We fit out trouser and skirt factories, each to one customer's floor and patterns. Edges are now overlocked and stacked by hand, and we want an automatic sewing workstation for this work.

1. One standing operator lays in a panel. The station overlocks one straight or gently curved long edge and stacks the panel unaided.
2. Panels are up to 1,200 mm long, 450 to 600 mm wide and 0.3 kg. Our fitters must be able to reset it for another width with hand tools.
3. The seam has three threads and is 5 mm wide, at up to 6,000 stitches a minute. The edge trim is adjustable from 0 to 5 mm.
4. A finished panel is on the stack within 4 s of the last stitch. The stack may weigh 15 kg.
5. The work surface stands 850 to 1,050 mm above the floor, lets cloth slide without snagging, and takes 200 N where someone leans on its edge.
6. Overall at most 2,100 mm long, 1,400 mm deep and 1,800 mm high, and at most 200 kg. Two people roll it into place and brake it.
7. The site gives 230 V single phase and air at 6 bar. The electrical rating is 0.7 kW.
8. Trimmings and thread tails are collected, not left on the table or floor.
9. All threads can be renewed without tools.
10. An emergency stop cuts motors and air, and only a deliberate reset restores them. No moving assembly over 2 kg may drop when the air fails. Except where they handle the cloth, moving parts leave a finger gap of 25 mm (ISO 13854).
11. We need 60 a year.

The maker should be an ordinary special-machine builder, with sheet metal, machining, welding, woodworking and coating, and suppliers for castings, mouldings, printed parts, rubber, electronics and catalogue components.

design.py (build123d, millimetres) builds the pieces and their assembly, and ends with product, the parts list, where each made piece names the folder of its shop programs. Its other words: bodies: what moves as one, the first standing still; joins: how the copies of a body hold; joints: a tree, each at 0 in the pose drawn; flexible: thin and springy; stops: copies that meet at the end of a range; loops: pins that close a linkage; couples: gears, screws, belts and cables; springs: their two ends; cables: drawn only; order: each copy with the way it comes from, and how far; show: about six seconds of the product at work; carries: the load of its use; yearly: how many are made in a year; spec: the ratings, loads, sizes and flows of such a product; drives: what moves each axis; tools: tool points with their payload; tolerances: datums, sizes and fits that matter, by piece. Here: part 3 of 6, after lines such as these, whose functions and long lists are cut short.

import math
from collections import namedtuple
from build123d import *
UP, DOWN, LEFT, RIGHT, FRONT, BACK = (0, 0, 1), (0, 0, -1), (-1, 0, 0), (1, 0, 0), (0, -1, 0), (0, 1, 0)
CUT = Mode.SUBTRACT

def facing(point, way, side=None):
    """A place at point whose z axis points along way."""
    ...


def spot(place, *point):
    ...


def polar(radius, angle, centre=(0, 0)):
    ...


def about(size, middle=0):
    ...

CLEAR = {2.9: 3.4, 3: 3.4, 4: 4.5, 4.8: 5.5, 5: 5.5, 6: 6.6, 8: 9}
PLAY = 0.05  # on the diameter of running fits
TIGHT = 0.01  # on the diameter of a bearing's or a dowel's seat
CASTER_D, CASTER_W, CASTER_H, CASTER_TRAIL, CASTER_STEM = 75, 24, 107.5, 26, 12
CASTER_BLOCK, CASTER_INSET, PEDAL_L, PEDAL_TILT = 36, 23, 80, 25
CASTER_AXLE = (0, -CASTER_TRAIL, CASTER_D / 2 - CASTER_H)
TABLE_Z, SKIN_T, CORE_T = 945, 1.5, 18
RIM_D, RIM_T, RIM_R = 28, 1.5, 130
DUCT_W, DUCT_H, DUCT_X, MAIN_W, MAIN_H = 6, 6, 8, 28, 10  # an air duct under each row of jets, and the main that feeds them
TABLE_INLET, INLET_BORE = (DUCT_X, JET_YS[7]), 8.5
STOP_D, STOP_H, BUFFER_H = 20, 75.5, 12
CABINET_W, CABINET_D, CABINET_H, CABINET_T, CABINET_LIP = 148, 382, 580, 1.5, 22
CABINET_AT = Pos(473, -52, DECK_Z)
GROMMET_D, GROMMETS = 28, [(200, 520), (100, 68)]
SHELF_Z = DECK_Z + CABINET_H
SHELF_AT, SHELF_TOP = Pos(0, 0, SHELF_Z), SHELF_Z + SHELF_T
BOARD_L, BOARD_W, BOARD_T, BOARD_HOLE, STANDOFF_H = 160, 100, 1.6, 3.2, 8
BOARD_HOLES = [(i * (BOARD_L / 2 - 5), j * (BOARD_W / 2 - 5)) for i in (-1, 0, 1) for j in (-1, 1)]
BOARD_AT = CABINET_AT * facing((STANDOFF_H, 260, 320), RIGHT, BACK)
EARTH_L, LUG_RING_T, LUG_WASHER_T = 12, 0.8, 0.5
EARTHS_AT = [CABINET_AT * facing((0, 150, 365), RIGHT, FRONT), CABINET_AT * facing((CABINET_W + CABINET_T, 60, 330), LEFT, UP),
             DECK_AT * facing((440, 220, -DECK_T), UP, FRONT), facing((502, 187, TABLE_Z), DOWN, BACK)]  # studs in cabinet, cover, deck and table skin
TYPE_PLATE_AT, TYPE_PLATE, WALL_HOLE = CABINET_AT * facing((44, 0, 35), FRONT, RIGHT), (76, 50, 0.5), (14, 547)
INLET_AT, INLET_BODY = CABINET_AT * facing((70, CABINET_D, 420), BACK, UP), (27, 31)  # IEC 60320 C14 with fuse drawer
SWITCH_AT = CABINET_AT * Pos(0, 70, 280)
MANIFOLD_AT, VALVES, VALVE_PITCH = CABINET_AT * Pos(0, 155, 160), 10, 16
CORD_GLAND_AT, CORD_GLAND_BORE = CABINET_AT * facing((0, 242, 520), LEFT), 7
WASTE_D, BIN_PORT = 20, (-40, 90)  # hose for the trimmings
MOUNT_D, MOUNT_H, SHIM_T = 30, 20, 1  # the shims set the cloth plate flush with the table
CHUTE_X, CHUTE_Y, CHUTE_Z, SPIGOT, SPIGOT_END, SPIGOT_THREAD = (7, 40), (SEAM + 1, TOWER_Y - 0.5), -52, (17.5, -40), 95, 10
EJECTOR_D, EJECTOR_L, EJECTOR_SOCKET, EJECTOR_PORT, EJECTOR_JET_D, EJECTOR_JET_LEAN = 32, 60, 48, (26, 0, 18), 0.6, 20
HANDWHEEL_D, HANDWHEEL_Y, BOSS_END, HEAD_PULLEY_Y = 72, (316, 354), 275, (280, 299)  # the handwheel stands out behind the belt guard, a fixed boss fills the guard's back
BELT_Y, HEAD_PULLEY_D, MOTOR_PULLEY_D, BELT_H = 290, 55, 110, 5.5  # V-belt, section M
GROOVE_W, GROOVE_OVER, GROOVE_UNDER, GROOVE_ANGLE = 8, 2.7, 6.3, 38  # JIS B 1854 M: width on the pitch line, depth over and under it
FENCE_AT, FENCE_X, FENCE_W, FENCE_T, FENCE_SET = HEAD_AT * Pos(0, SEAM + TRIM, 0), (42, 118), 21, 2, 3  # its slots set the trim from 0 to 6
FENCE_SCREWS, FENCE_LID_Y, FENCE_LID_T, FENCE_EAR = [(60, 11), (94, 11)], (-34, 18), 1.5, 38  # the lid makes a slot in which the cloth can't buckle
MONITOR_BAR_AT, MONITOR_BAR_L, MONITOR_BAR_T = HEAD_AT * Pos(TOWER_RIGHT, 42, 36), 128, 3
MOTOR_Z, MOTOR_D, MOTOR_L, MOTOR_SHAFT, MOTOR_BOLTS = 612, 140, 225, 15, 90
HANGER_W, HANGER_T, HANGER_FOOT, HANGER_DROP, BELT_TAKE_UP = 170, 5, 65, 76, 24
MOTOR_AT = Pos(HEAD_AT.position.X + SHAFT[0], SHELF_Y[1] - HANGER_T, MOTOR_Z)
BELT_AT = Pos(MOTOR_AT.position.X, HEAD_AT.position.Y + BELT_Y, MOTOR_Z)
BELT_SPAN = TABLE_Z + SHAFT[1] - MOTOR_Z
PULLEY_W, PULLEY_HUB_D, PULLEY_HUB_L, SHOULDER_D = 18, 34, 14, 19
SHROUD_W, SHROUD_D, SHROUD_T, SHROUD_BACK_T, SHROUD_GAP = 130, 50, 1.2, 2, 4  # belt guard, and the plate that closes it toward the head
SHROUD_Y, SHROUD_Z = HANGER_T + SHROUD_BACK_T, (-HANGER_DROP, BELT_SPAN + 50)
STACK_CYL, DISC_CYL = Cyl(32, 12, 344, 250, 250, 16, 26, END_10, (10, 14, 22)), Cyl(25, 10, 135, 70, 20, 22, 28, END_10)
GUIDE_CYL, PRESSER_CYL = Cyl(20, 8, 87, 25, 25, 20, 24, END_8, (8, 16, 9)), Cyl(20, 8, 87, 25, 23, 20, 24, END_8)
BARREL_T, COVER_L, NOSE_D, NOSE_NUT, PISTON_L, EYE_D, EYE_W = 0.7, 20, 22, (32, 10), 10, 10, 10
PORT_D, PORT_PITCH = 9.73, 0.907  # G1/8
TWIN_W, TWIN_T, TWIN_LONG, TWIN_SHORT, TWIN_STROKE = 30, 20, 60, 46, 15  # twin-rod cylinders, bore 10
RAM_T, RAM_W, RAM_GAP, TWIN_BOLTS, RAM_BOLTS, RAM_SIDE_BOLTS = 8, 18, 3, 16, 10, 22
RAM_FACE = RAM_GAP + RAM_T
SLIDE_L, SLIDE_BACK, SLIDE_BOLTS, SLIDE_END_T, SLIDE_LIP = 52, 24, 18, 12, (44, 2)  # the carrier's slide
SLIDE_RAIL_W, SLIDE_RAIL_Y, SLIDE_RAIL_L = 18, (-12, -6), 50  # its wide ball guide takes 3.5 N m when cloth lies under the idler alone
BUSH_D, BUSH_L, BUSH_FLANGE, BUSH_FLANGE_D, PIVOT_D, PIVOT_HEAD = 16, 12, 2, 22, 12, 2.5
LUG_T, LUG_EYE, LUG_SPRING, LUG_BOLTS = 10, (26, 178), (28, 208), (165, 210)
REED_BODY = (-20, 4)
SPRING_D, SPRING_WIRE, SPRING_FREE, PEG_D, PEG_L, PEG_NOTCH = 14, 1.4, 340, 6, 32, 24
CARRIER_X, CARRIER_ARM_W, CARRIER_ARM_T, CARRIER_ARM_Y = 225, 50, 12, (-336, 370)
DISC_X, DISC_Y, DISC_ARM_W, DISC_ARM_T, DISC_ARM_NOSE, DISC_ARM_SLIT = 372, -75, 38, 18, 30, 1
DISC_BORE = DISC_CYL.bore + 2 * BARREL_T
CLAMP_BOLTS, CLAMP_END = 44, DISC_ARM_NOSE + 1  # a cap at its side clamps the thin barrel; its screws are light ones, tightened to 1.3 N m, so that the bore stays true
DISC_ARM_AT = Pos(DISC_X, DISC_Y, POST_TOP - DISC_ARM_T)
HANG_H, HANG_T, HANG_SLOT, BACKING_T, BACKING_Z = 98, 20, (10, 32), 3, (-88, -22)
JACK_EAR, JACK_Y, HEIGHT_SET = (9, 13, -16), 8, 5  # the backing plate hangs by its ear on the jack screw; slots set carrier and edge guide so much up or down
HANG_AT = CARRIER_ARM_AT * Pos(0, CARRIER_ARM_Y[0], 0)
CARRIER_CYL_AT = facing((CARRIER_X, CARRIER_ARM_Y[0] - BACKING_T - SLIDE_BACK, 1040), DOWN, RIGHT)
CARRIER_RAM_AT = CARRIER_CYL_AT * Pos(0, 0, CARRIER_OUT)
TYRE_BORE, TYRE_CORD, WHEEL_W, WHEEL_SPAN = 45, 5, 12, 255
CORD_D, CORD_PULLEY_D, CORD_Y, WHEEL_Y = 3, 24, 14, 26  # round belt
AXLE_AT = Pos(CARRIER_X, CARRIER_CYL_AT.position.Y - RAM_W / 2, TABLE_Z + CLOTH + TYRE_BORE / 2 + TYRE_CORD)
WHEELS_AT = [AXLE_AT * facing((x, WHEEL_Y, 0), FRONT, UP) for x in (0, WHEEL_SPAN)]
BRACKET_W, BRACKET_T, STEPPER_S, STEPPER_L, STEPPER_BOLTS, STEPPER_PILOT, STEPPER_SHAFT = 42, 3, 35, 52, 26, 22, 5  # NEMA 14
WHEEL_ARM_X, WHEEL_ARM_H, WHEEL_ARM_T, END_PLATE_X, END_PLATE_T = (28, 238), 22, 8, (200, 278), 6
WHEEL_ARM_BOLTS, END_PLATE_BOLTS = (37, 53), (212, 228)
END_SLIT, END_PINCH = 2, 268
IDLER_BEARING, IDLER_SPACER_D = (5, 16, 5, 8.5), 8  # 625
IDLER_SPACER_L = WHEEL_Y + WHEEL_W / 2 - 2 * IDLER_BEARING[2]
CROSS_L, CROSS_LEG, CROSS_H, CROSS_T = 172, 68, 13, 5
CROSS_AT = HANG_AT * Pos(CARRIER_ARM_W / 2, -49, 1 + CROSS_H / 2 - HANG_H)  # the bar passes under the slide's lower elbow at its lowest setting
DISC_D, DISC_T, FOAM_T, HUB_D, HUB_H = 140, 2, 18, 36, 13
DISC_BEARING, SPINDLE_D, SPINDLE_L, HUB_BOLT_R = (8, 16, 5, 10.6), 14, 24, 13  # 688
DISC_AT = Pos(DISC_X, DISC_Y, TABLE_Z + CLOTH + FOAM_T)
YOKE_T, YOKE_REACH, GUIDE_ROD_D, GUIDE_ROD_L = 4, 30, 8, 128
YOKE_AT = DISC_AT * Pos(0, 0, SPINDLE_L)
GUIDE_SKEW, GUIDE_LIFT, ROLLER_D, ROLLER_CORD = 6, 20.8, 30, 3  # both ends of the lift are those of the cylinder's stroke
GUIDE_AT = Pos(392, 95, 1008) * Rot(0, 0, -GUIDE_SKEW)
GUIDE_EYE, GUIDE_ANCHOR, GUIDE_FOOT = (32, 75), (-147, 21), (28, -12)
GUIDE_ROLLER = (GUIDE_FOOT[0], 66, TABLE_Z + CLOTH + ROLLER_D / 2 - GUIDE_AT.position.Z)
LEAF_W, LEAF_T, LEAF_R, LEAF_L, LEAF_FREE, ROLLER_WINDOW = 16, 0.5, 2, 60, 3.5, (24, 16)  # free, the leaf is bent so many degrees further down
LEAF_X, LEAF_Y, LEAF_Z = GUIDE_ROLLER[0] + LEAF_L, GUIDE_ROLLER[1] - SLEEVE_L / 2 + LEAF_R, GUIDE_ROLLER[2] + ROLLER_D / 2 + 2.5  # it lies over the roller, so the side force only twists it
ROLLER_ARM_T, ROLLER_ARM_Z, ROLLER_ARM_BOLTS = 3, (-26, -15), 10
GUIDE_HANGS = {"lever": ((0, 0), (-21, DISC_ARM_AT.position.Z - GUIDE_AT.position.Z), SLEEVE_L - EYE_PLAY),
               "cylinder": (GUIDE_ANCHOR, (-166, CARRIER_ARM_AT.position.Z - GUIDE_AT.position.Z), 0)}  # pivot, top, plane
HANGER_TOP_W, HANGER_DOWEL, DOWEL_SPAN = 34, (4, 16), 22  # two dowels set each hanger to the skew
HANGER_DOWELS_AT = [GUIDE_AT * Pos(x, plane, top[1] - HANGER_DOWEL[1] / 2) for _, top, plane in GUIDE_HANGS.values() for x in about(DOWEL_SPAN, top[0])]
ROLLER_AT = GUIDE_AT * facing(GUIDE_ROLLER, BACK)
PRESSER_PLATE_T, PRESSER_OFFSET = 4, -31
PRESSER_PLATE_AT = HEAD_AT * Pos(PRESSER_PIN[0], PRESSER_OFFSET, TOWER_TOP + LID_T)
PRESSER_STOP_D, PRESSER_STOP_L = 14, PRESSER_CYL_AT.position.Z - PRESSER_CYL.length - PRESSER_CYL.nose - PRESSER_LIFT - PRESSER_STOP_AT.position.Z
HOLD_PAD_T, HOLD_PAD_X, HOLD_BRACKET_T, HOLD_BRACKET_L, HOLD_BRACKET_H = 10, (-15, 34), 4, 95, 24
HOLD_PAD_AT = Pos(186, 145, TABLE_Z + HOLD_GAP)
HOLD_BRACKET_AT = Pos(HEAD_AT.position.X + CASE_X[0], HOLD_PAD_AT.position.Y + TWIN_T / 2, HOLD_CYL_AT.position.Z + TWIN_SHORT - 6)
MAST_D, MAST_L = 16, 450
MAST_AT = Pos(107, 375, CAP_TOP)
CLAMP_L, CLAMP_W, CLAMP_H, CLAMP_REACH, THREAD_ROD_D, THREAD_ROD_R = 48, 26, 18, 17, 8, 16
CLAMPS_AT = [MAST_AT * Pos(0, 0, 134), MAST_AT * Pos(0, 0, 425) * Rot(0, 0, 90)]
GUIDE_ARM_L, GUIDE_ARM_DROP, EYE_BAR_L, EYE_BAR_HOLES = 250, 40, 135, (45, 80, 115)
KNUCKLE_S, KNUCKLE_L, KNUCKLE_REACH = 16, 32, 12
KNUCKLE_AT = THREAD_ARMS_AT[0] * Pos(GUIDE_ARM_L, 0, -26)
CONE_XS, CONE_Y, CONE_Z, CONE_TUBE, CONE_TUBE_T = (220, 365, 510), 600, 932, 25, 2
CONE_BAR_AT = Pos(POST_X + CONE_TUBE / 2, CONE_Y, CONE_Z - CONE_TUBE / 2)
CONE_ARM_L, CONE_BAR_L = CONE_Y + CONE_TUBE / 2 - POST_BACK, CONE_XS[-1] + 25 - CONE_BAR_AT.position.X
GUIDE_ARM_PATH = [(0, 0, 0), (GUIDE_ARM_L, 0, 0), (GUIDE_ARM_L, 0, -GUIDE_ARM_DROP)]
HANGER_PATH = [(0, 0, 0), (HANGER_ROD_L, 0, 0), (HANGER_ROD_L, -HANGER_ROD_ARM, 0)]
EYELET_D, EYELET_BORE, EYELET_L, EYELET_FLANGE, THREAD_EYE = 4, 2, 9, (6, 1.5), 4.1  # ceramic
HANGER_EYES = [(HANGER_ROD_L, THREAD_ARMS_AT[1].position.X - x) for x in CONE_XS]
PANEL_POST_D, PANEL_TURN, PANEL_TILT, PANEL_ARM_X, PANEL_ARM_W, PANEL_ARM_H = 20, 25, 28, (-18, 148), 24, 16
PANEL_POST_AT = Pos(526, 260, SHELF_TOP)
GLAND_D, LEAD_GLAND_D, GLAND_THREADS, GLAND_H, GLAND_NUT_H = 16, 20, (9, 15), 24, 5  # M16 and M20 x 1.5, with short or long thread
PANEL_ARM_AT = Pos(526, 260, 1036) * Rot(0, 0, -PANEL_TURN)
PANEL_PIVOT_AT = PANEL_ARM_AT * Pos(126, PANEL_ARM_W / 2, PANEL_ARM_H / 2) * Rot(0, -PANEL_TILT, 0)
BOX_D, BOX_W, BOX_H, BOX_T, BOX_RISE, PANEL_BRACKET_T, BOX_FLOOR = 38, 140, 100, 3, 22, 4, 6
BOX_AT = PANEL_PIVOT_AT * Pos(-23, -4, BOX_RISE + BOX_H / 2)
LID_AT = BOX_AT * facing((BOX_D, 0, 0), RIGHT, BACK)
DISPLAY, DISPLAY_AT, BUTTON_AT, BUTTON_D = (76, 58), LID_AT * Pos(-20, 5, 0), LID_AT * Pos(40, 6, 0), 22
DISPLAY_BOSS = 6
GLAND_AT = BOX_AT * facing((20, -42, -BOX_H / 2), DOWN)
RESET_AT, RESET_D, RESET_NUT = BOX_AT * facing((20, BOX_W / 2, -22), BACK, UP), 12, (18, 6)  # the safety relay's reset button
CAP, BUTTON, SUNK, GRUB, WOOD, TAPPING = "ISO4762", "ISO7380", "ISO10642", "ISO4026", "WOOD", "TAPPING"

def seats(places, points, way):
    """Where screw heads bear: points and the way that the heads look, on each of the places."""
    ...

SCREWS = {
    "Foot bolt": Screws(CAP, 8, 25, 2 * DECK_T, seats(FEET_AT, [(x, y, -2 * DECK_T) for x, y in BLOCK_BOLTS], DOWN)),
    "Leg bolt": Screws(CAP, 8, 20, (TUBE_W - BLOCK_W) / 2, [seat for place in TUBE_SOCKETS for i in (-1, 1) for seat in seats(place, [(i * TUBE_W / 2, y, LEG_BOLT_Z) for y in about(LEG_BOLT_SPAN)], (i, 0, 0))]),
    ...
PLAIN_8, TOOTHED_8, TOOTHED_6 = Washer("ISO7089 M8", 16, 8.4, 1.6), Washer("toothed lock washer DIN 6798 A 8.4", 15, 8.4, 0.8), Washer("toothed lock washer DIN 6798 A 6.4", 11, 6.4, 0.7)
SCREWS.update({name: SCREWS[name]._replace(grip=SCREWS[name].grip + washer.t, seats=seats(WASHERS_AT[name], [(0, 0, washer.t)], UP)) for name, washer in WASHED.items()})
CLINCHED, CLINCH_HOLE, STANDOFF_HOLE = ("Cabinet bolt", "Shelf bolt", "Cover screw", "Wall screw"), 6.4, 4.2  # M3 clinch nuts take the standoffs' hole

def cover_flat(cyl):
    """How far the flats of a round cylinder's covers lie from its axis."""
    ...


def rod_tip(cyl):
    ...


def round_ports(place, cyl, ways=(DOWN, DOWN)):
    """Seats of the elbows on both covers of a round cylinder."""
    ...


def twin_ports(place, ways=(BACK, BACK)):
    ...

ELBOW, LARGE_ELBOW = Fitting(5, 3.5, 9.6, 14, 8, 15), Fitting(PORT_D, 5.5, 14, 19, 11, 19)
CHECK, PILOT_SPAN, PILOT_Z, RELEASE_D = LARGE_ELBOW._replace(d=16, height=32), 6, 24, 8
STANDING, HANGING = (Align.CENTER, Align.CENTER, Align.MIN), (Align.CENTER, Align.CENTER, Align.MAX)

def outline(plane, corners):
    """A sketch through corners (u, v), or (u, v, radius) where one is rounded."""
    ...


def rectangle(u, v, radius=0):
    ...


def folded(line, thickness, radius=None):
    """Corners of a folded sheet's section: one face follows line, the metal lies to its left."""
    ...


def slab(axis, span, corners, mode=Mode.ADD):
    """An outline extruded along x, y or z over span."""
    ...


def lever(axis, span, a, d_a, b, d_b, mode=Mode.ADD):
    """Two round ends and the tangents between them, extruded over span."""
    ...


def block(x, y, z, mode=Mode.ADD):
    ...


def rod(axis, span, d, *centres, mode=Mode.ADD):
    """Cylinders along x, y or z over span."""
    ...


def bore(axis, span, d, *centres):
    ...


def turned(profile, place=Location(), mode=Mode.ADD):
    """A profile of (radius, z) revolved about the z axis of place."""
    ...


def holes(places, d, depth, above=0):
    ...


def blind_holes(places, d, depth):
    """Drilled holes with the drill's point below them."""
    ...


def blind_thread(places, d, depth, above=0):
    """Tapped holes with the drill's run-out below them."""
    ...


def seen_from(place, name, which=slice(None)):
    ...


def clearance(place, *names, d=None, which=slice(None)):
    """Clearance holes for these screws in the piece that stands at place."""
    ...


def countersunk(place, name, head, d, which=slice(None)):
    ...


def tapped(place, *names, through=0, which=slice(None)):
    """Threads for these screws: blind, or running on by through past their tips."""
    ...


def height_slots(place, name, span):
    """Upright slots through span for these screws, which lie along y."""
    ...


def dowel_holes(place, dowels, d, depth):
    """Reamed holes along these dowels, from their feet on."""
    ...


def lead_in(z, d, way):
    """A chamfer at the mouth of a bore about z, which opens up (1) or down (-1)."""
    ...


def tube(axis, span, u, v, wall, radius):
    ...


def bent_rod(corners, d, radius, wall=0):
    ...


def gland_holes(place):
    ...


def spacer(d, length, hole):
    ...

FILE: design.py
def make_disc_arm():
    with BuildPart() as part:
        block(about(DISC_ARM_W), (-DISC_ARM_NOSE, CARRIER_ARM_Y[1] - DISC_Y), (0, DISC_ARM_T))
        block((-DISC_ARM_SLIT / 2, DISC_ARM_W / 2), (-DISC_ARM_NOSE, CLAMP_END), (0, DISC_ARM_T), CUT)
        bore("z", (0, DISC_ARM_T), DISC_BORE)
        clearance(DISC_ARM_AT, "Lever hanger screw")
        tapped(DISC_ARM_AT, "Arm bolt", through=DISC_ARM_T)
        tapped(DISC_ARM_AT, "Clamp screw")
        dowel_holes(DISC_ARM_AT, HANGER_DOWELS_AT[:2], HANGER_DOWEL[0] + 2 * TIGHT, HANGER_DOWEL[1] + DISC_ARM_T)
    return part.part


def make_clamp_cap():
    with BuildPart() as part:
        block((DISC_ARM_SLIT / 2, DISC_ARM_W / 2), about(2 * DISC_ARM_NOSE), (0, DISC_ARM_T))
        bore("z", (0, DISC_ARM_T), DISC_BORE)
        clearance(DISC_ARM_AT, "Clamp screw")
    return part.part


def make_carrier_hanger():
    x, (w, depth) = CARRIER_ARM_W / 2, HANG_SLOT
    with BuildPart() as part:
        slab("y", (0, HANG_T), [(-x, 0), (-x, -HANG_H), (x, -HANG_H), (x, 0), (w / 2, 0), (w / 2, -depth, 4.5), (-w / 2, -depth, 4.5), (-w / 2, 0)])
        height_slots(HANG_AT, "Carrier screw", (0, HANG_T))
        tapped(HANG_AT, "Hanger screw", "Cross bar screw", "Plug screw")
    return part.part


def make_backing_plate():
    width, reach, top = JACK_EAR
    with BuildPart() as part:
        slab("y", (-BACKING_T, 0), rectangle(about(BRACKET_W), BACKING_Z, 2))
        slab("x", about(width), folded([(reach, top), (-BACKING_T, top), (-BACKING_T, BACKING_Z[1] - 5)], BACKING_T))
        clearance(HANG_AT, "Carrier screw")
        tapped(HANG_AT, "Jack screw", through=1)
    return part.part


def make_carrier_bracket():
    x, top, ear = BRACKET_W / 2, spot(CARRIER_RAM_AT, 0, 0, RAM_GAP + 0.5)[2] - AXLE_AT.position.Z, WHEEL_ARM_BOLTS[1] + 9
    with BuildPart() as part:
        slab("y", (-BRACKET_T, 0), [(-x, -20, 4), (x, -20, 4), (x, -WHEEL_ARM_H / 2, 2), (ear, -WHEEL_ARM_H / 2, 3), (ear, WHEEL_ARM_H / 2, 3), (x, WHEEL_ARM_H / 2, 2), (x, top, 3), (-x, top, 3)])
        bore("y", (-BRACKET_T, 0), STEPPER_PILOT + 0.3)
        clearance(AXLE_AT, "Bracket screw", "Stepper screw", "Wheel arm screw")
    return part.part


def make_wheel_arm():
    with BuildPart() as part:
        block(WHEEL_ARM_X, (0, WHEEL_ARM_T), about(WHEEL_ARM_H))
        tapped(AXLE_AT, "Wheel arm screw", "End plate screw", through=WHEEL_ARM_T)
    return part.part


def make_end_plate():
    """Its slots tension the round belt."""
    span = (-END_PLATE_T, 0)
    with BuildPart() as part:
        slab("y", span, rectangle(END_PLATE_X, about(WHEEL_ARM_H), 2))
        for x in END_PLATE_BOLTS:
            lever("y", span, (x - 2, 0), CLEAR[5], (x + 2, 0), CLEAR[5], CUT)
        bore("y", span, 5.2, (WHEEL_SPAN, 0))
        block((WHEEL_SPAN, END_PLATE_X[1]), span, about(END_SLIT), CUT)
        tapped(AXLE_AT, "End pinch screw", through=3)
        holes(seen_from(AXLE_AT, "End pinch screw"), CLEAR[3], WHEEL_ARM_H / 2)
    return part.part


def wheel_body(hub_l):
    """A carrier wheel about z, its tyre on z = 0 and the groove for the round belt above."""
    rim, groove, flange = TYRE_BORE / 2 + TYRE_CORD / 2 - 0.5, WHEEL_Y - CORD_Y, CORD_PULLEY_D / 2 + 1
    turned([(0, -WHEEL_W / 2), (rim - 0.5, -WHEEL_W / 2), (rim, 0.5 - WHEEL_W / 2), (rim, WHEEL_W / 2 - 0.5), (rim - 0.5, WHEEL_W / 2), (flange, WHEEL_W / 2), (flange, groove + 4),
            *([(7, groove + 4), (7, groove + 4 + hub_l)] if hub_l else []), (0, groove + 4 + hub_l)])
    for z, root, width in ((0, TYRE_BORE / 2, TYRE_CORD + 0.2), (groove, (CORD_PULLEY_D - CORD_D) / 2, CORD_D + 0.15)):
        turned(rectangle((root, root + 10), about(width, z)), mode=CUT)


def make_drive_wheel():
    with BuildPart() as part:
        wheel_body(6)
        bore("z", (-WHEEL_W, WHEEL_Y), STEPPER_SHAFT)
        lead_in(part.part.bounding_box().max.Z, STEPPER_SHAFT, 1)
        tapped(WHEELS_AT[0], "Wheel set screw", through=2)
    return part.part


def make_idler_wheel():
    with BuildPart() as part:
        wheel_body(0)
        bore("z", (-WHEEL_W, WHEEL_Y), IDLER_BEARING[1] - 3)
        bore("z", (-WHEEL_W / 2, 2 * IDLER_BEARING[2] - WHEEL_W / 2), IDLER_BEARING[1] - TIGHT)
        lead_in(-WHEEL_W / 2, IDLER_BEARING[1] - TIGHT, -1)
    return part.part


def make_idler_spacer():
    return spacer(IDLER_SPACER_D, IDLER_SPACER_L, 5.2)


def make_cross_bar():
    with BuildPart() as part:
        slab("z", about(CROSS_H), folded([(0, CROSS_LEG), (0, 0), (CROSS_L, 0)], CROSS_T))
        clearance(CROSS_AT, "Cross bar screw", "P clip screw")
        tapped(CROSS_AT, "Photocell screw", through=2)
    return part.part


def make_disc_plate():
    with BuildPart() as part:
        rod("z", (0, DISC_T), DISC_D)
        bore("z", (0, DISC_T), SPINDLE_D - 0.5)
        clearance(DISC_AT, "Hub screw")
    return part.part


def make_disc_foam():
    with BuildPart() as part:
        rod("z", (-FOAM_T, 0), DISC_D)
        bore("z", (-FOAM_T, 0), HUB_D + 4)
    return part.part


def make_disc_hub():
    with BuildPart() as part:
        rod("z", (-HUB_H, 0), HUB_D)
        chamfer(part.edges().filter_by(GeomType.CIRCLE), 0.5)
        bore("z", (-HUB_H, 0), DISC_BEARING[1] - 2.5)
        bore("z", (-2 * DISC_BEARING[2], 0), DISC_BEARING[1] - TIGHT)
        lead_in(0, DISC_BEARING[1] - TIGHT, 1)
        tapped(DISC_AT, "Hub screw", through=HUB_H)
    return part.part


def make_disc_spindle():
    journal, foot = DISC_BEARING[0] / 2, 0.1 - 2 * DISC_BEARING[2]
    with BuildPart() as part:
        turned([(0, foot), (journal - 0.3, foot), (journal, foot + 0.3), (journal, 0), (5, 0), (5, 4), (SPINDLE_D / 2, 4), (SPINDLE_D / 2, SPINDLE_L - 0.5), (SPINDLE_D / 2 - 0.5, SPINDLE_L), (0, SPINDLE_L)])
        tapped(DISC_AT, "Spindle screw")
        blind_thread([Pos(0, 0, SPINDLE_L)], DISC_CYL.rod, 14)
    return part.part


def make_disc_yoke():
    with BuildPart() as part:
        lever("z", (0, YOKE_T), (0, 0), 24, (-YOKE_REACH, 0), 16)
        bore("z", (0, YOKE_T), DISC_CYL.rod + 0.3)
        clearance(YOKE_AT, "Guide rod screw")
    return part.part


def make_disc_steady():
    with BuildPart() as part:
        lever("z", (0, YOKE_T), (0, 0), 36, (-YOKE_REACH, 0), 18)
        bore("z", (0, YOKE_T), NOSE_D + 0.3)
        bore("z", (0, YOKE_T), GUIDE_ROD_D + 0.3, (-YOKE_REACH, 0))
    return part.part


def make_guide_rod():
    with BuildPart() as part:
        rod("z", (0, GUIDE_ROD_L), GUIDE_ROD_D)
        chamfer(part.edges().filter_by(GeomType.CIRCLE), 0.5)
        tapped(YOKE_AT * Pos(-YOKE_REACH, 0, YOKE_T), "Guide rod screw")
    return part.part


def make_guide_lever():
    with BuildPart() as part:
        lever("y", about(EYE_W), (0, 0), 24, GUIDE_EYE, 16)
        lever("y", about(EYE_W), (0, 0), 24, GUIDE_FOOT, 20)
        bore("y", about(EYE_W), EYE_D)
        tapped(GUIDE_AT, "Rod end screw", "Roller arm screw", through=EYE_W)
    return part.part


def make_roller_arm():
    """Its slots set the nip."""
    face, (left, right), (low, high) = EYE_W / 2, about(ROLLER_ARM_BOLTS + 12, GUIDE_FOOT[0]), ROLLER_ARM_Z
    top = GUIDE_FOOT[1] + HEIGHT_SET + 6
    with BuildPart() as part:
        slab("z", ROLLER_ARM_Z, folded([(left, face), (LEAF_X + ROLLER_ARM_T, face), (LEAF_X + ROLLER_ARM_T, LEAF_Y + LEAF_W + 1)], ROLLER_ARM_T))
        slab("y", (face, face + ROLLER_ARM_T), [(left, low), (right + top - high, low), (right + top - high, high), (right, top, 3), (left, top, 3)])
        height_slots(GUIDE_AT, "Roller arm screw", (face, face + ROLLER_ARM_T))
        tapped(GUIDE_AT, "Leaf screw", through=1)
    return part.part


def make_roller_leaf():
    x, _, z = GUIDE_ROLLER
    ear = LEAF_Y - LEAF_R - LEAF_T
    with BuildPart() as part:
        slab("y", (LEAF_Y, LEAF_Y + LEAF_W), folded([(x - LEAF_W / 2, LEAF_Z), (LEAF_X, LEAF_Z), (LEAF_X, ROLLER_ARM_Z[1])], LEAF_T, LEAF_R))
        slab("x", about(LEAF_W, x), folded([(LEAF_Y + LEAF_W, LEAF_Z + LEAF_T), (ear, LEAF_Z + LEAF_T), (ear, z - LEAF_W / 2)], LEAF_T, LEAF_R))
        clearance(GUIDE_AT, "Leaf screw")
        bore("y", (ear, ear + LEAF_T), 6.2, (x, z))
    return part.part


def guide_hanger(which, screw, dowels, pivot_screw):
    """A cranked plate under an overhead arm; it stands about its pivot."""
    pivot, top, _ = GUIDE_HANGS[which]
    (left, right), z, (d, length) = about(HANGER_TOP_W, top[0] - pivot[0]), top[1] - pivot[1], HANGER_DOWEL
    mouths = [hanger_place(which).inverse() * dowel * Pos(0, 0, length / 2) for dowel in dowels]
    with BuildPart() as part:
        slab("y", about(EYE_W), [(left, z), (left, z - 28, 10), (-8, -10, 6), (10, -10, 6), (10, 6, 6), (right, z - 32, 10), (right, z)])
        bore("y", about(EYE_W), SCREWS[pivot_screw].d)
        tapped(hanger_place(which), screw)
        holes(mouths, d - TIGHT, length / 2 + 1)
        blind_holes(mouths, d - 0.2, length / 2 + 1.5)
    return part.part


def hanger_place(which):
    pivot, _, plane = GUIDE_HANGS[which]
    return GUIDE_AT * Pos(pivot[0], plane, pivot[1])


def make_lever_hanger():
    return guide_hanger("lever", "Lever hanger screw", HANGER_DOWELS_AT[:2], "Eye screw")


def make_cylinder_hanger():
    return guide_hanger("cylinder", "Cylinder hanger screw", HANGER_DOWELS_AT[2:], "Tang screw")


def make_guide_roller():
    with BuildPart() as part:
        rod("z", about(EYE_W), ROLLER_D - ROLLER_CORD)
        chamfer(part.edges().filter_by(GeomType.CIRCLE), 0.5)
        turned(rectangle((ROLLER_D / 2 - ROLLER_CORD, ROLLER_D), about(ROLLER_CORD + 0.15)), mode=CUT)
        bore("z", about(EYE_W), EYE_D)
    return part.part


def make_fence():
    """Its square edge guides the cloth; the end that the cloth meets first is flared."""
    (left, right), span = FENCE_X, (0, FENCE_T)
    with BuildPart() as part:
        slab("z", span, [(left, 0, 1), (right - 18, 0, 20), (right, 8, 2), (right, FENCE_W, 2), (left, FENCE_W, 2)])
        for x, y in FENCE_SCREWS:
            lever("z", span, (x, y - FENCE_SET), CLEAR[3], (x, y + FENCE_SET), CLEAR[3], CUT)
    return part.part


def make_fence_lid():
    (left, right), (x, y, _) = FENCE_X, spot(FENCE_AT.inverse() * ROLLER_AT, 0, 0, 0)
    with BuildPart() as part:
        slab("y", FENCE_LID_Y, folded([(left, FENCE_EAR), (left, FENCE_T), (right - 8, FENCE_T), polar(12, 30, (right - 8, FENCE_T))], FENCE_LID_T))
        slab("z", (FENCE_T, FENCE_T + FENCE_LID_T), rectangle(about(ROLLER_WINDOW[0], x), about(ROLLER_WINDOW[1], y), 2), CUT)
        clearance(FENCE_AT, "Fence screw", "Fence cell screw")
    return part.part


def make_presser_plate():
    with BuildPart() as part:
        slab("z", (0, PRESSER_PLATE_T), [(-19, -17, 12), (19, -17, 12), (19, 88, 3), (-19, 88, 3)])
        bore("z", (0, PRESSER_PLATE_T), NOSE_D + 0.3)
        clearance(PRESSER_PLATE_AT, "Presser plate screw")
    return part.part


def make_presser_stop():
    return spacer(PRESSER_STOP_D, PRESSER_STOP_L, PRESSER_CYL.rod + 0.1)


def make_hold_down_bracket():
    with BuildPart() as part:
        slab("z", about(HOLD_BRACKET_H), folded([(-41, 0), (0, 0), (0, HOLD_BRACKET_L)], HOLD_BRACKET_T))
        clearance(HOLD_BRACKET_AT, "Hold-down bracket screw")
        tapped(HOLD_BRACKET_AT, "Hold-down screw", through=1)
    return part.part


def make_hold_down_pad():
    with BuildPart() as part:
        slab("z", (0, HOLD_PAD_T), rectangle(HOLD_PAD_X, about(RAM_W), 4))
        countersunk(HOLD_PAD_AT, "Hold-down pad screw", 9, CLEAR[4])
    return part.part


def make_monitor_bar():
    with BuildPart() as part:
        slab("z", about(14), folded([(0, 38), (0, 0), (MONITOR_BAR_L, 0)], MONITOR_BAR_T))
        clearance(MONITOR_BAR_AT, "Monitor bar screw")
        tapped(MONITOR_BAR_AT, "Monitor screw", through=2)
    return part.part


# ---------------------------------------------------------------- motor mounting and cabinet

def take_up_slots(span, width):
    for x in about(MOTOR_BOLTS):
        for z in about(MOTOR_BOLTS):
            lever("y", span, (x, z - BELT_TAKE_UP / 2), width, (x, z + BELT_TAKE_UP / 2), width, CUT)


def make_motor_hanger():
    """Its slots let the motor down to tension the belt."""
    top, span = SHELF_Z - MOTOR_Z, (0, HANGER_T)
    with BuildPart() as part:
        slab("x", about(HANGER_W), folded([(HANGER_T, -HANGER_DROP), (HANGER_T, top), (HANGER_T - HANGER_FOOT, top)], HANGER_T))
        lever("y", span, (0, -HANGER_DROP), 44, (0, BELT_TAKE_UP / 2), 44, CUT)  # the motor's shaft comes up through it
        take_up_slots(span, CLEAR[6])
        clearance(MOTOR_AT, "Hanger bolt")
        tapped(MOTOR_AT, "Belt guard screw", through=1)
    return part.part


def wedge(pitch_d, under, over, y=0):
    """The section between a V-groove's flanks, from so far under its pitch line to so far over it."""
    root, top = (GROOVE_W / 2 + rise * math.tan(math.radians(GROOVE_ANGLE / 2)) for rise in (-under, over))
    return [(pitch_d / 2 - under, y - root), (pitch_d / 2 + over, y - top), (pitch_d / 2 + over, y + top), (pitch_d / 2 - under, y + root)]


def belt_groove(pitch_d, y=0):
    return wedge(pitch_d, GROOVE_UNDER, GROOVE_OVER, y)


def make_motor_pulley():
    rim, hub = MOTOR_PULLEY_D / 2 + GROOVE_OVER, PULLEY_W / 2 + PULLEY_HUB_L
    with BuildPart() as part:
        turned([(MOTOR_SHAFT / 2, -PULLEY_W / 2), (rim, -PULLEY_W / 2), (rim, PULLEY_W / 2), (PULLEY_HUB_D / 2, PULLEY_W / 2), (PULLEY_HUB_D / 2, hub - 0.5), (PULLEY_HUB_D / 2 - 0.5, hub), (MOTOR_SHAFT / 2, hub)])
        turned(belt_groove(MOTOR_PULLEY_D), mode=CUT)
        lead_in(-PULLEY_W / 2, MOTOR_SHAFT, -1)
        tapped(BELT_AT * facing((0, 0, 0), BACK, UP), "Pulley set screw", through=4)
    return part.part


def make_belt_guard():
    x, foot, y, (low, high) = SHROUD_W / 2, HANGER_W / 2, SHROUD_Y + SHROUD_D, SHROUD_Z
    with BuildPart() as part:
        slab("z", (low + SHROUD_T, high - SHROUD_T), folded([(-foot, SHROUD_Y), (SHROUD_T - x, SHROUD_Y), (SHROUD_T - x, y), (x - SHROUD_T, y), (x - SHROUD_T, SHROUD_Y), (foot, SHROUD_Y)], SHROUD_T))
        slab("x", about(SHROUD_W - 4 * SHROUD_T), folded([(SHROUD_Y, high), (y, high), (y, low), (SHROUD_Y, low)], SHROUD_T))  # flaps close both ends
        bore("y", (y, y + SHROUD_T), HANDWHEEL_D + 2 * SHROUD_GAP, (0, BELT_SPAN))
        clearance(MOTOR_AT, "Belt guard screw", "Belt guard top screw")
    return part.part


def make_belt_guard_back():
    span = (HANGER_T, SHROUD_Y)
    with BuildPart() as part:
        slab("y", span, rectangle(about(HANGER_W), SHROUD_Z, 4))
        bore("y", span, HANDWHEEL_D + 2 * SHROUD_GAP, (0, BELT_SPAN))
        lever("y", span, (0, -BELT_TAKE_UP / 2), SHOULDER_D + 6, (0, BELT_TAKE_UP / 2), SHOULDER_D + 6, CUT)
        take_up_slots(span, TOOTHED_6.outside + 3)
        clearance(MOTOR_AT, "Belt guard screw")
        tapped(MOTOR_AT, "Belt guard top screw", through=1)
    return part.part


def make_cabinet():
    w, d, h, t, bend = CABINET_W, CABINET_D, CABINET_H, CABINET_T, 2 * CABINET_T
    with BuildPart() as part:
        slab("z", (bend, h - bend), folded([(w, d - CABINET_LIP), (w, d), (0, d), (0, 0), (w, 0), (w, CABINET_LIP)], t))
        slab("y", (bend, d - bend), folded([(w - 2 * bend, h), (0, h), (0, 0), (w - 2 * bend, 0)], t))
        for span in ((0, t), (d - t, d)):  # the walls run on to close the corners
            block((2 * bend, w - 2 * bend), span, (0, h))
        for name in CLINCHED:
            clearance(CABINET_AT, name, d=CLINCH_HOLE)
        holes(seen_from(CABINET_AT, "Post bolt"), 18, t, t)
        gland_holes(CABINET_AT)
        holes([CABINET_AT.inverse() * BOARD_AT * Pos(x, y) for x, y in BOARD_HOLES], STANDOFF_HOLE, STANDOFF_H)
        holes([CABINET_AT.inverse() * EARTHS_AT[0]], 4, 0, t)
        clearance(CABINET_AT, "Gear screw", d=STANDOFF_HOLE)
        holes([CABINET_AT.inverse() * CORD_GLAND_AT], GLAND_D + 0.4, t)
        bore("x", (0, t), GROMMET_D, *GROMMETS, spot(CABINET_AT.inverse() * SWITCH_AT, 0, 0, 0)[1:])
        x, _, z = spot(CABINET_AT.inverse() * INLET_AT, 0, 0, 0)
        slab("y", (d - t, d), rectangle(about(INLET_BODY[1] + 0.5, x), about(INLET_BODY[0] + 0.5, z), 1), CUT)
        bore("y", (0, t), 4.5, WALL_HOLE)
    return part.part


def make_cabinet_cover():
    with BuildPart() as part:
        slab("x", (CABINET_W, CABINET_W + CABINET_T), rectangle((0, CABINET_D), (3, CABINET_H - 3), 3))
        clearance(CABINET_AT, "Cover screw", d=6.6)
        holes([CABINET_AT.inverse() * EARTHS_AT[1]], 4, 0, CABINET_T)
        for y in range(110, 280, 20):  # vents
            for z in (70, CABINET_H - 110):
                lever("x", (CABINET_W, CABINET_W + CABINET_T), (y, z), 4, (y, z + 40), 4, CUT)
    return part.part


def make_control_board():
    with BuildPart() as part:
        block(about(BOARD_L), about(BOARD_W), (0, BOARD_T))
        bore("z", (0, BOARD_T), BOARD_HOLE, *BOARD_HOLES)
    return part.part


# ---------------------------------------------------------------- thread stand and operator panel

def make_mast():
    with BuildPart() as part:
        rod("z", (0, MAST_L), MAST_D)
        tapped(MAST_AT, "Mast bolt")
    return part.part


def make_mast_clamp():
    with BuildPart() as part:
        block(about(CLAMP_W), (-CLAMP_REACH - 12, CLAMP_L - CLAMP_REACH - 12), about(CLAMP_H))
        bore("z", about(CLAMP_H), MAST_D + 0.5)
        bore("x", about(CLAMP_W), THREAD_ROD_D + 0.1, (-CLAMP_REACH, 0))
        tapped(CLAMPS_AT[0], "Mast set screw", "Rod set screw", through=3)
    return part.part


def make_thread_guide_arm():
    with BuildPart() as part:
        bent_rod(GUIDE_ARM_PATH, THREAD_ROD_D, THREAD_ROD_R)
    return part.part


def make_knuckle():
    with BuildPart() as part:
        block(about(KNUCKLE_S), about(KNUCKLE_L + 4, -KNUCKLE_REACH / 2), about(KNUCKLE_S))
        bore("z", about(KNUCKLE_S), THREAD_ROD_D + 0.1)
        bore("x", about(KNUCKLE_S), THREAD_ROD_D + 0.1, (-KNUCKLE_REACH, 0))
        tapped(KNUCKLE_AT, "Rod set screw", through=3, which=slice(2, 4))
    return part.part


def make_eye_bar():
    with BuildPart() as part:
        rod("x", (0, EYE_BAR_L), THREAD_ROD_D)
        bore("z", about(THREAD_ROD_D), THREAD_EYE, *[(x, 0) for x in EYE_BAR_HOLES])
    return part.part


def make_thread_hanger():
    with BuildPart() as part:
        bent_rod(HANGER_PATH, THREAD_ROD_D, THREAD_ROD_R)
        bore("z", about(THREAD_ROD_D), THREAD_EYE, *HANGER_EYES)
    return part.part


def make_cone_arm():
    with BuildPart() as part:
        tube("y", (0, CONE_ARM_L), CONE_TUBE, CONE_TUBE, CONE_TUBE_T, CONE_TUBE_T + 1)
    return part.part


def make_cone_bar():
    x = CONE_BAR_AT.position.X
    with BuildPart() as part:
        tube("x", (0, CONE_BAR_L), CONE_TUBE, CONE_TUBE, CONE_TUBE_T, CONE_TUBE_T + 1)
        bore("z", about(CONE_TUBE), CLEAR[6], *[(cone - x, 0) for cone in CONE_XS])
    return part.part


def make_panel_post():
    with BuildPart() as part:
        rod("z", (0, PANEL_ARM_AT.position.Z - SHELF_TOP), PANEL_POST_D)
        tapped(PANEL_POST_AT, "Post bolt", "Panel arm bolt")
    return part.part


def make_panel_arm():
    with BuildPart() as part:
        block(PANEL_ARM_X, about(PANEL_ARM_W), (0, PANEL_ARM_H))
        clearance(PANEL_ARM_AT, "Panel arm bolt")
        tapped(PANEL_ARM_AT, "Tilt screw", through=PANEL_ARM_W)
    return part.part


def make_panel_bracket():
    with BuildPart() as part:
        slab("x", about(32), folded([(48, BOX_RISE), (0, BOX_RISE), (0, -12)], PANEL_BRACKET_T))
        clearance(PANEL_PIVOT_AT, "Tilt screw", "Box screw")
    return part.part


def make_panel_box():
    with BuildPart() as part:
        slab("x", (0, BOX_D), rectangle(about(BOX_W), about(BOX_H), 5))
        slab("x", (BOX_T, BOX_D), rectangle(about(BOX_W - 2 * BOX_T), about(BOX_H - 2 * BOX_T), 2), CUT)
        rod("x", (BOX_T, BOX_D), 10, *[(y, z) for y in about(BOX_W - 14) for z in about(BOX_H - 14)])
        block((BOX_T, BOX_D), (10, 54), (-BOX_H / 2, BOX_FLOOR - BOX_H / 2))  # pad for the bracket's screws
        clearance(BOX_AT, "Box screw")
        holes(seen_from(BOX_AT, "Lid screw"), 2.3, 16)
        holes([BOX_AT.inverse() * GLAND_AT], GLAND_D + 0.4, BOX_T)
        holes([BOX_AT.inverse() * RESET_AT], RESET_D + 0.4, BOX_T)
    return part.part


def make_panel_lid():
    display, button = (spot(LID_AT.inverse() * place, 0, 0, 0)[:2] for place in (DISPLAY_AT, BUTTON_AT))
    with BuildPart() as part:
        slab("z", (0, BOX_T + 1), rectangle(about(BOX_W), about(BOX_H), 5))
        chamfer(part.edges().group_by(Axis.Z)[-1], 1)
        rod("z", (-DISPLAY_BOSS, 0), 8, *[(display[0], y) for y in about(DISPLAY[1] + 12, display[1])])
        slab("z", (-DISPLAY_BOSS, BOX_T + 1), rectangle(about(DISPLAY[0] + 0.6, display[0]), about(DISPLAY[1] + 0.6, display[1]), 1), CUT)
        bore("z", (0, BOX_T + 1), BUTTON_D + 0.4, button)
        clearance(LID_AT, "Lid screw")
        holes(seen_from(LID_AT, "Display screw"), 2.3, DISPLAY_BOSS + 4.8)
    return part.part

# ---------------------------------------------------------------- bought: fasteners and bearings

HEADS = {CAP: {3: (5.5, 3), 4: (7, 4), 5: (8.5, 5), 6: (10, 6), 8: (13, 8)}, BUTTON: {3: (5.7, 1.65), 4: (7.6, 2.2), 5: (9.5, 2.75), 6: (10.5, 3.3), 8: (14, 4.4)}, SUNK: {4: (8.96, 2.48)}, WOOD: {3: (6, 1.5)}, TAPPING: {2.9: (5.5, 2.4), 4.8: (9.1, 3.9)}}
NUTS = {3: (5.5, 2.4), 4: (7, 3.2), 5: (8, 4.7), 6: (10, 5.2), 8: (13, 6.8), 22: (27, 5)}


def hexagon(span, across_flats, mode=Mode.ADD):
    with BuildSketch(Plane.XY.offset(span[0])) as sketch:
        RegularPolygon(across_flats / 2, 6, major_radius=False)
    extrude(sketch.sketch, amount=span[1] - span[0], mode=mode)


def make_screw(name):
    kind, d, length = SCREWS[name][:3]
    head_d, head = HEADS[kind][d] if kind != GRUB else (d, 0)
    r, big, top = d / 2, head_d / 2, 0 if kind in (SUNK, WOOD, GRUB) else head
    tip = [(0, -length), (0.2 * r, -length), (r, d - length)] if kind in (WOOD, TAPPING) else [(0, -length), (0.8 * r, -length), (r, 0.2 * r - length)]
    heads = {CAP: [(r, 0), (big, 0), (big, 0.9 * head), (0.9 * big, head)], BUTTON: [(r, 0), (big, 0), (0.92 * big, 0.4 * head), (0.45 * big, head)],
             TAPPING: [(r, 0), (big, 0), (big, 0.55 * head), (0.66 * big, head)], SUNK: [(r, -head), (big, 0)], WOOD: [(r, -head), (big, 0)], GRUB: [(r, 0)]}
    with BuildPart() as part:
        turned([*tip, *heads[kind], (0, top)])
        hexagon((top - (0.5 * head or 0.4 * d), top), (0.75 if kind == CAP else 0.5) * d, CUT)
    return part.part


def make_nut(d, size=None):
    across_flats, height = size or NUTS[d]
    with BuildPart() as part:
        hexagon((0, height), across_flats)
        bore("z", (0, height), d)
    return part.part


def make_lock_nut():
    across_flats, height = NUTS[8]
    with BuildPart() as part:
        hexagon((0, height), across_flats)
        turned([(0, height), (6.1, height), (5.2, 9.2), (0, 9.2)])
        bore("z", (0, 9.2), 8)
    return part.part


def make_dowel(d, length):
    with BuildPart() as part:
        rod("z", (0, length), d)
        chamfer(part.edges().filter_by(GeomType.CIRCLE), 0.3)
    return part.part


def make_grease_nipple():
    with BuildPart() as part:
        turned([(0, -5), (2.5, -5), (2.5, 3), (2, 4), (2, 6), (3.2, 7.5), (2, 10), (0, 10)])
        hexagon((0, 3), 7)
    return part.part


def make_eyelet():
    (flange, top), r = EYELET_FLANGE, EYELET_BORE / 2
    with BuildPart() as part:
        turned([(r, -EYELET_L, 0.8), (EYELET_D / 2, -EYELET_L), (EYELET_D / 2, 0), (flange / 2, 0), (flange / 2, top, 0.5), (r, top, 1.2)])
    return part.part


def screw_heads(places, d):
    """The heads of a bought unit's own screws, sunk in its face."""
    holes(places, d + 0.6, 1.5)
    with Locations(*places):
        Cylinder(d / 2, 1.5, align=HANGING)
        for size in ((0.6 * d, 0.15 * d), (0.15 * d, 0.6 * d)):
            Box(*size, 1, align=HANGING, mode=CUT)


def ring(outside, inside, height):
    with BuildPart() as part:
        rod("z", (0, height), outside)
        bore("z", (0, height), inside)
    return part.part


def make_clinch_nut(d, hole, outside, height):
    with BuildPart() as part:
        turned([(d / 2, -0.9), (hole / 2, -0.9), (hole / 2, 0), (outside / 2, 0), (outside / 2, height), (d / 2, height)])
    return part.part


def make_earth_stud():
    with BuildPart() as part:
        rod("z", (0, EARTH_L), 4)
    return part.part


def make_earth_lug():
    with BuildPart() as part:
        lever("z", (0, LUG_RING_T), (0, 0), 8, (8, 0), 4)
        block((7, 16), about(4), (0, 4))
        bore("z", (0, LUG_RING_T), 4.3)
    return part.part


def make_bush():
    with BuildPart() as part:
        turned([(PIVOT_D / 2, -BUSH_L), (BUSH_D / 2 - 0.3, -BUSH_L), (BUSH_D / 2 + 0.02, 1 - BUSH_L), (BUSH_D / 2 + 0.02, 0), (BUSH_FLANGE_D / 2, 0), (BUSH_FLANGE_D / 2, BUSH_FLANGE), (PIVOT_D / 2, BUSH_FLANGE)])
    return part.part


def make_inner_ring(bearing):
    return ring(bearing[3], bearing[0], bearing[2])


def make_outer_ring(bearing):
    d, outside, width, inner = bearing
    with BuildPart() as part:
        turned([(inner / 2 + PLAY, 0.3), (outside / 2 - 1.5, 0.3), (outside / 2 - 1.5, 0), (outside / 2, 0), (outside / 2, width), (outside / 2 - 1.5, width), (outside / 2 - 1.5, width - 0.3), (inner / 2 + PLAY, width - 0.3)])
    return part.part


def make_caster_stem():
    with BuildPart() as part:
        turned([(0, -27), (12, -27), (12, -24.1), (6, -24.1), (6, -13), (21, -13), (21, -7, 3), (CASTER_STEM / 2, -7), (CASTER_STEM / 2, 20), (0, 20)])
        hexagon((-7, 0), 21)
    return part.part


def make_caster_fork():
    axle, inside = CASTER_AXLE[1:], CASTER_W / 2 + 0.5
    with BuildPart() as part:
        turned([(6.05, -24), (23, -24, 3), (23, -13.1, 3), (6.05, -13.1)])
        for span in ((inside, inside + 2.5), (-inside - 2.5, -inside)):
            slab("x", span, [(16, -20), (-16, -20), (axle[0] - 12, axle[1] - 10, 9), (axle[0] + 8, axle[1] - 12, 8), (16, -36, 8)])
        rod("x", about(2 * inside + 14), 8, axle)
        for reach in about(PEDAL_L):  # rocking brake pedal with a paddle at each end, drawn released and fixed
            end = polar(reach, PEDAL_TILT, axle)
            lever("x", (inside + 2.5, inside + 5), axle, 20, end, 8)
            with Locations(Pos(inside + 12, *end) * Rot(PEDAL_TILT, 0, 0)):
                Cylinder(11, 2.5)
    return part.part


def make_caster_wheel():
    r, w = CASTER_D / 2, CASTER_W / 2
    with BuildPart() as part:
        turned([(4.05, -w), (10, -w), (10, 3 - w), (r - 10, 3 - w), (r - 10, -w), (r, -w, 5), (r, w, 5), (r - 10, w), (r - 10, w - 3), (10, w - 3), (10, w), (4.05, w)], facing((0, 0, 0), RIGHT))
    return part.part


def make_mount():
    with BuildPart() as part:
        turned([(0, -MOUNT_H), (MOUNT_D / 2, -MOUNT_H), (MOUNT_D / 2, 0), (3, 0), (3, 10), (0, 10)])
        bore("z", (-MOUNT_H, 8 - MOUNT_H), 6)
    return part.part


def make_buffer():
    with BuildPart() as part:
        turned([(0, -10), (3, -10), (3, 0), (STOP_D / 2, 0), (STOP_D / 2, BUFFER_H, 1), (0, BUFFER_H)])
    return part.part


def make_spring_peg():
    with BuildPart() as part:
        rod("y", (0, LUG_T), 5)
        rod("y", (-PEG_L, 0), PEG_D)
        rod("y", (-PEG_L - 2, -PEG_L), PEG_D + 4)
    return part.part


def make_rim_plug():
    with BuildPart() as part:
        turned([(0, -12), (RIM_D / 2 - RIM_T - 1, -12), (RIM_D / 2 - RIM_T + 0.3, -10), (RIM_D / 2 - RIM_T + 0.3, 0), (RIM_D / 2, 0), (RIM_D / 2, 3, 2), (0, 3)])
    return part.part


def make_tube_plug():
    with BuildPart() as part:
        slab("z", (-12, 0), rectangle(*[about(CONE_TUBE - 2 * CONE_TUBE_T)] * 2, 1))
        slab("z", (-8, -3), rectangle(*[about(CONE_TUBE - 2 * CONE_TUBE_T + 0.6)] * 2, 1.3))  # rib
        slab("z", (0, 3), rectangle(*[about(CONE_TUBE)] * 2, CONE_TUBE_T + 1))
    return part.part


def make_tyre(seat, cord):
    """An O-ring, stretched onto its seat."""
    with BuildPart() as part:
        Torus((seat + cord) / 2, cord / 2)
    return part.part


def make_round_belt():
    r = CORD_PULLEY_D / 2
    with BuildPart() as part:
        rod("x", about(WHEEL_SPAN), CORD_D, (0, r), (0, -r))
        for i in (-1, 1):
            with BuildSketch(Plane.YZ.offset(i * WHEEL_SPAN / 2)) as section, Locations((0, i * r)):
                Circle(CORD_D / 2)
            revolve(section.sketch, Axis((i * WHEEL_SPAN / 2, 0, 0), BACK), 180)
    return part.part


def make_v_belt():
    """It hangs on the grooves' flanks, 3.5 clear of their floors."""
    big, small = MOTOR_PULLEY_D / 2, HEAD_PULLEY_D / 2
    lean = math.degrees(math.asin((big - small) / BELT_SPAN))
    with BuildPart() as part:
        for pitch_d, z, start, arc in ((MOTOR_PULLEY_D, 0, lean, 180 + 2 * lean), (HEAD_PULLEY_D, BELT_SPAN, 180 - lean, 180 - 2 * lean)):
            plane = Plane(Pos(0, 0, z) * Rot(0, -start, 0))
            section = outline(plane, wedge(pitch_d, BELT_H / 2, BELT_H / 2))
            revolve(section, Axis((0, 0, z), BACK), arc)
            extrude(section, amount=math.sqrt(BELT_SPAN ** 2 - (big - small) ** 2), dir=plane.z_dir)
    return part.part


# ---------------------------------------------------------------- bought: air cylinders, valves, fittings

def cavity(cyl):
    return cyl.length - COVER_L - cyl.stroke - PISTON_L, cyl.length - COVER_L


def make_barrel(cyl):
    flat, end = cover_flat(cyl), cyl.length
    with BuildPart() as part:
        rod("z", (0, end), cyl.bore + 2 * BARREL_T)
        for span in ((0, COVER_L), (end - COVER_L, end)):
            rod("z", span, 2 * flat + 4)
            for i in (-1, 1):
                block((i * flat, i * (flat + 3)), about(2 * flat), span, CUT)
        rod("z", (end, end + cyl.nose), NOSE_D)
        if cyl.eye:
            d, width, back = cyl.eye
            block(about(width), about(2.5 * d), (-back, 0))
            rod("x", about(width), 2.5 * d, (0, -back))
            bore("x", about(width), d, (0, -back))
        if cyl is GUIDE_CYL:  # band for a sensor
            rod("z", about(5, end / 2), cyl.bore + 2 * BARREL_T + 1.6)
        bore("z", cavity(cyl), cyl.bore)
        bore("z", (end - COVER_L, end + cyl.nose), cyl.rod + PLAY)
        holes(round_ports(Location(), cyl), PORT_D, LARGE_ELBOW.stud + 1)
        bore("z", (COVER_L / 2, end - COVER_L / 2), 2, (cyl.bore / 2 - 2, 0))
    return part.part


def make_piston_rod(cyl):
    """Piston and rod as far out as drawn."""
    piston, tip = cavity(cyl)[0] + cyl.out, rod_tip(cyl)
    with BuildPart() as part:
        rod("z", (piston, piston + PISTON_L), cyl.bore - PLAY)
        rod("z", (piston, tip - cyl.end.thread), cyl.rod)
        rod("z", (piston, tip), cyl.end.d)
    return part.part


def make_rod_end(end):
    """Its eye lies along x, its shank below."""
    with BuildPart() as part:
        rod("z", (-end.reach, 2 - end.head / 2), 1.5 * end.d)
        hexagon((-end.reach, 6 - end.reach), end.nut[0] + 1)
        rod("x", about(0.75 * end.width), end.head)
        rod("x", about(end.width), end.d + 3)
        bore("x", about(end.width), end.d)
        bore("z", (-end.reach, 2 * end.d - end.reach), end.d)
    return part.part


def make_reed_switch():
    r = STACK_CYL.bore / 2 + BARREL_T
    with BuildPart() as part:
        rod("z", about(5), 2 * r + 2)
        block(about(9), (-r - 8, -r), REED_BODY)
        bore("z", REED_BODY, 2 * r)
    return part.part


TWIN_RODS = [(x, 0) for x in about(TWIN_W / 2)]


def twin_body(length, back):
    slab("z", (-length, 0), rectangle(about(TWIN_W), (-back, TWIN_T / 2), 1.5))
    bore("z", (-14 - TWIN_STROKE, -9), 10, *TWIN_RODS)
    bore("z", (-9, 0), 5 + PLAY, *TWIN_RODS)
    holes(twin_ports(Location()), ELBOW.thread, ELBOW.stud + 1)
    bore("z", (-33, -5), 1.5, (11.3, 0))
    for y in about(8):  # grooves for sensors
        block((-TWIN_W / 2, 2 - TWIN_W / 2), about(3, y), (-length, 0), CUT)


def twin_pistons():
    rod("z", (-14 - TWIN_STROKE, -9 - TWIN_STROKE), 10 - PLAY, *TWIN_RODS)
    rod("z", (-14 - TWIN_STROKE, RAM_GAP), 5, *TWIN_RODS)


def make_twin_cylinder(length):
    with BuildPart() as part:
        twin_body(length, TWIN_T / 2)
        bore("y", about(TWIN_T), CLEAR[4], *[(x, 6 - length) for x in about(TWIN_BOLTS)])
        block(about(12), (-TWIN_T / 2, 2 - TWIN_T / 2), (13 - length, -3), CUT)  # recess along its flank
    return part.part


def make_slide():
    with BuildPart() as part:
        twin_body(SLIDE_L, SLIDE_BACK)
        block(about(SLIDE_RAIL_W + PLAY), (SLIDE_RAIL_Y[0] - PLAY / 2, SLIDE_RAIL_Y[1] + PLAY / 2), (-SLIDE_RAIL_L - 1, 0), CUT)
        holes(seen_from(CARRIER_CYL_AT, "Carrier screw"), SCREWS["Carrier screw"].d, SCREWS["Carrier screw"].length + 1)
        holes(seats(Location(), [(x, TWIN_T / 2, 12 - SLIDE_L) for x in about(TWIN_W / 2)], BACK), 5, 8)
    return part.part


def make_ram():
    with BuildPart() as part:
        twin_pistons()
        block(about(TWIN_W), about(RAM_W), (RAM_GAP, RAM_FACE))
        bore("z", (RAM_GAP + 0.4, RAM_FACE), 4, *[(x, 0) for x in about(RAM_BOLTS)])
        bore("y", about(RAM_W), 4, *[(x, RAM_GAP + RAM_T / 2) for x in about(RAM_SIDE_BOLTS)])
    return part.part


def make_slide_ram():
    with BuildPart() as part:
        twin_pistons()
        block(about(SLIDE_RAIL_W), SLIDE_RAIL_Y, (-SLIDE_RAIL_L, RAM_GAP))
        block(about(SLIDE_LIP[0]), (SLIDE_RAIL_Y[0], RAM_W / 2 + 5), (RAM_GAP - SLIDE_LIP[1], RAM_GAP))
        block(about(TWIN_W), (SLIDE_RAIL_Y[0], RAM_W / 2), (RAM_GAP, RAM_GAP + SLIDE_END_T))
        holes(seen_from(CARRIER_RAM_AT, "Bracket screw"), SCREWS["Bracket screw"].d, SCREWS["Bracket screw"].length + 1)
    return part.part


def elbow_body(fitting):
    rod("z", (-fitting.stud, 0), fitting.thread)
    rod("z", (0, fitting.height), fitting.d)
    rod("x", (0, fitting.reach), 8.4, (0, fitting.rise))
    bore("x", (0, fitting.reach), 4, (0, fitting.rise))
    bore("z", (-fitting.stud, fitting.rise), 2)


def make_elbow():
    with BuildPart() as part:
        elbow_body(ELBOW)
    return part.part


def make_large_elbow():
    top = LARGE_ELBOW.height
    with BuildPart() as part:
        elbow_body(LARGE_ELBOW)
        turned([(0, top), (2.5, top), (2.5, top + 2), (4.5, top + 2), (4.5, top + 6, 1), (0, top + 6)])  # knob of the throttle
    return part.part


def make_check_valve():
    """Its pilot port and the tee for the other valve's pilot lie opposite its inlet."""
    with BuildPart() as part:
        elbow_body(CHECK)
        block((-CHECK.reach, 0), about(2 * PILOT_SPAN), about(8, PILOT_Z))
        bore("x", (-CHECK.reach, 8 - CHECK.reach), 4, *[(y, PILOT_Z) for y in about(PILOT_SPAN)])
        bore("z", (CHECK.height - 3, CHECK.height), RELEASE_D)
        bore("z", (CHECK.height - 4, CHECK.height - 3), RELEASE_D + 2)
    return part.part


def make_release_button():
    with BuildPart() as part:
        turned([(0, -4), (RELEASE_D / 2 + 1, -4), (RELEASE_D / 2 + 1, -3), (RELEASE_D / 2, -3), (RELEASE_D / 2, 3), (6, 3), (6, 6, 1), (0, 6)])
    return part.part


def make_waste_ejector():
    """Four jets blow from its ring chamber down the hose, and so draw air and trimmings in through the chute."""
    r, throat, (reach, _, z) = WASTE_D / 2, WASTE_D / 2 - 2, EJECTOR_PORT
    with BuildPart() as part:
        turned([(r, 0), (EJECTOR_D / 2, 0), (EJECTOR_D / 2, 32), (r + 3, 36), (r + 3, EJECTOR_L), (r, EJECTOR_L), (r, EJECTOR_SOCKET), (throat, EJECTOR_SOCKET), (throat, SPIGOT_THREAD), (r, SPIGOT_THREAD)])
        rod("x", (r + 4, reach), 12, (0, z))
        turned(rectangle((r, r + 3), about(8, z)), mode=CUT)
        bore("x", (r + 2, reach), 6, (0, z))
        holes([Rot(0, 0, turn) * Pos(r + 0.8, 0, z + 3) * Rot(0, 180 - EJECTOR_JET_LEAN, 0) for turn in range(45, 360, 90)], EJECTOR_JET_D, 11)
    return part.part


def make_table_inlet():
    with BuildPart() as part:
        turned([(3, CORE_T - MAIN_H), (INLET_BORE / 2 - PLAY, CORE_T - MAIN_H), (INLET_BORE / 2 - PLAY, 0), (7, 0), (7, -18), (4, -18), (4, -2), (3, -2)])
    return part.part


VALVE_YS = [(k - (VALVES - 1) / 2) * VALVE_PITCH for k in range(VALVES)]
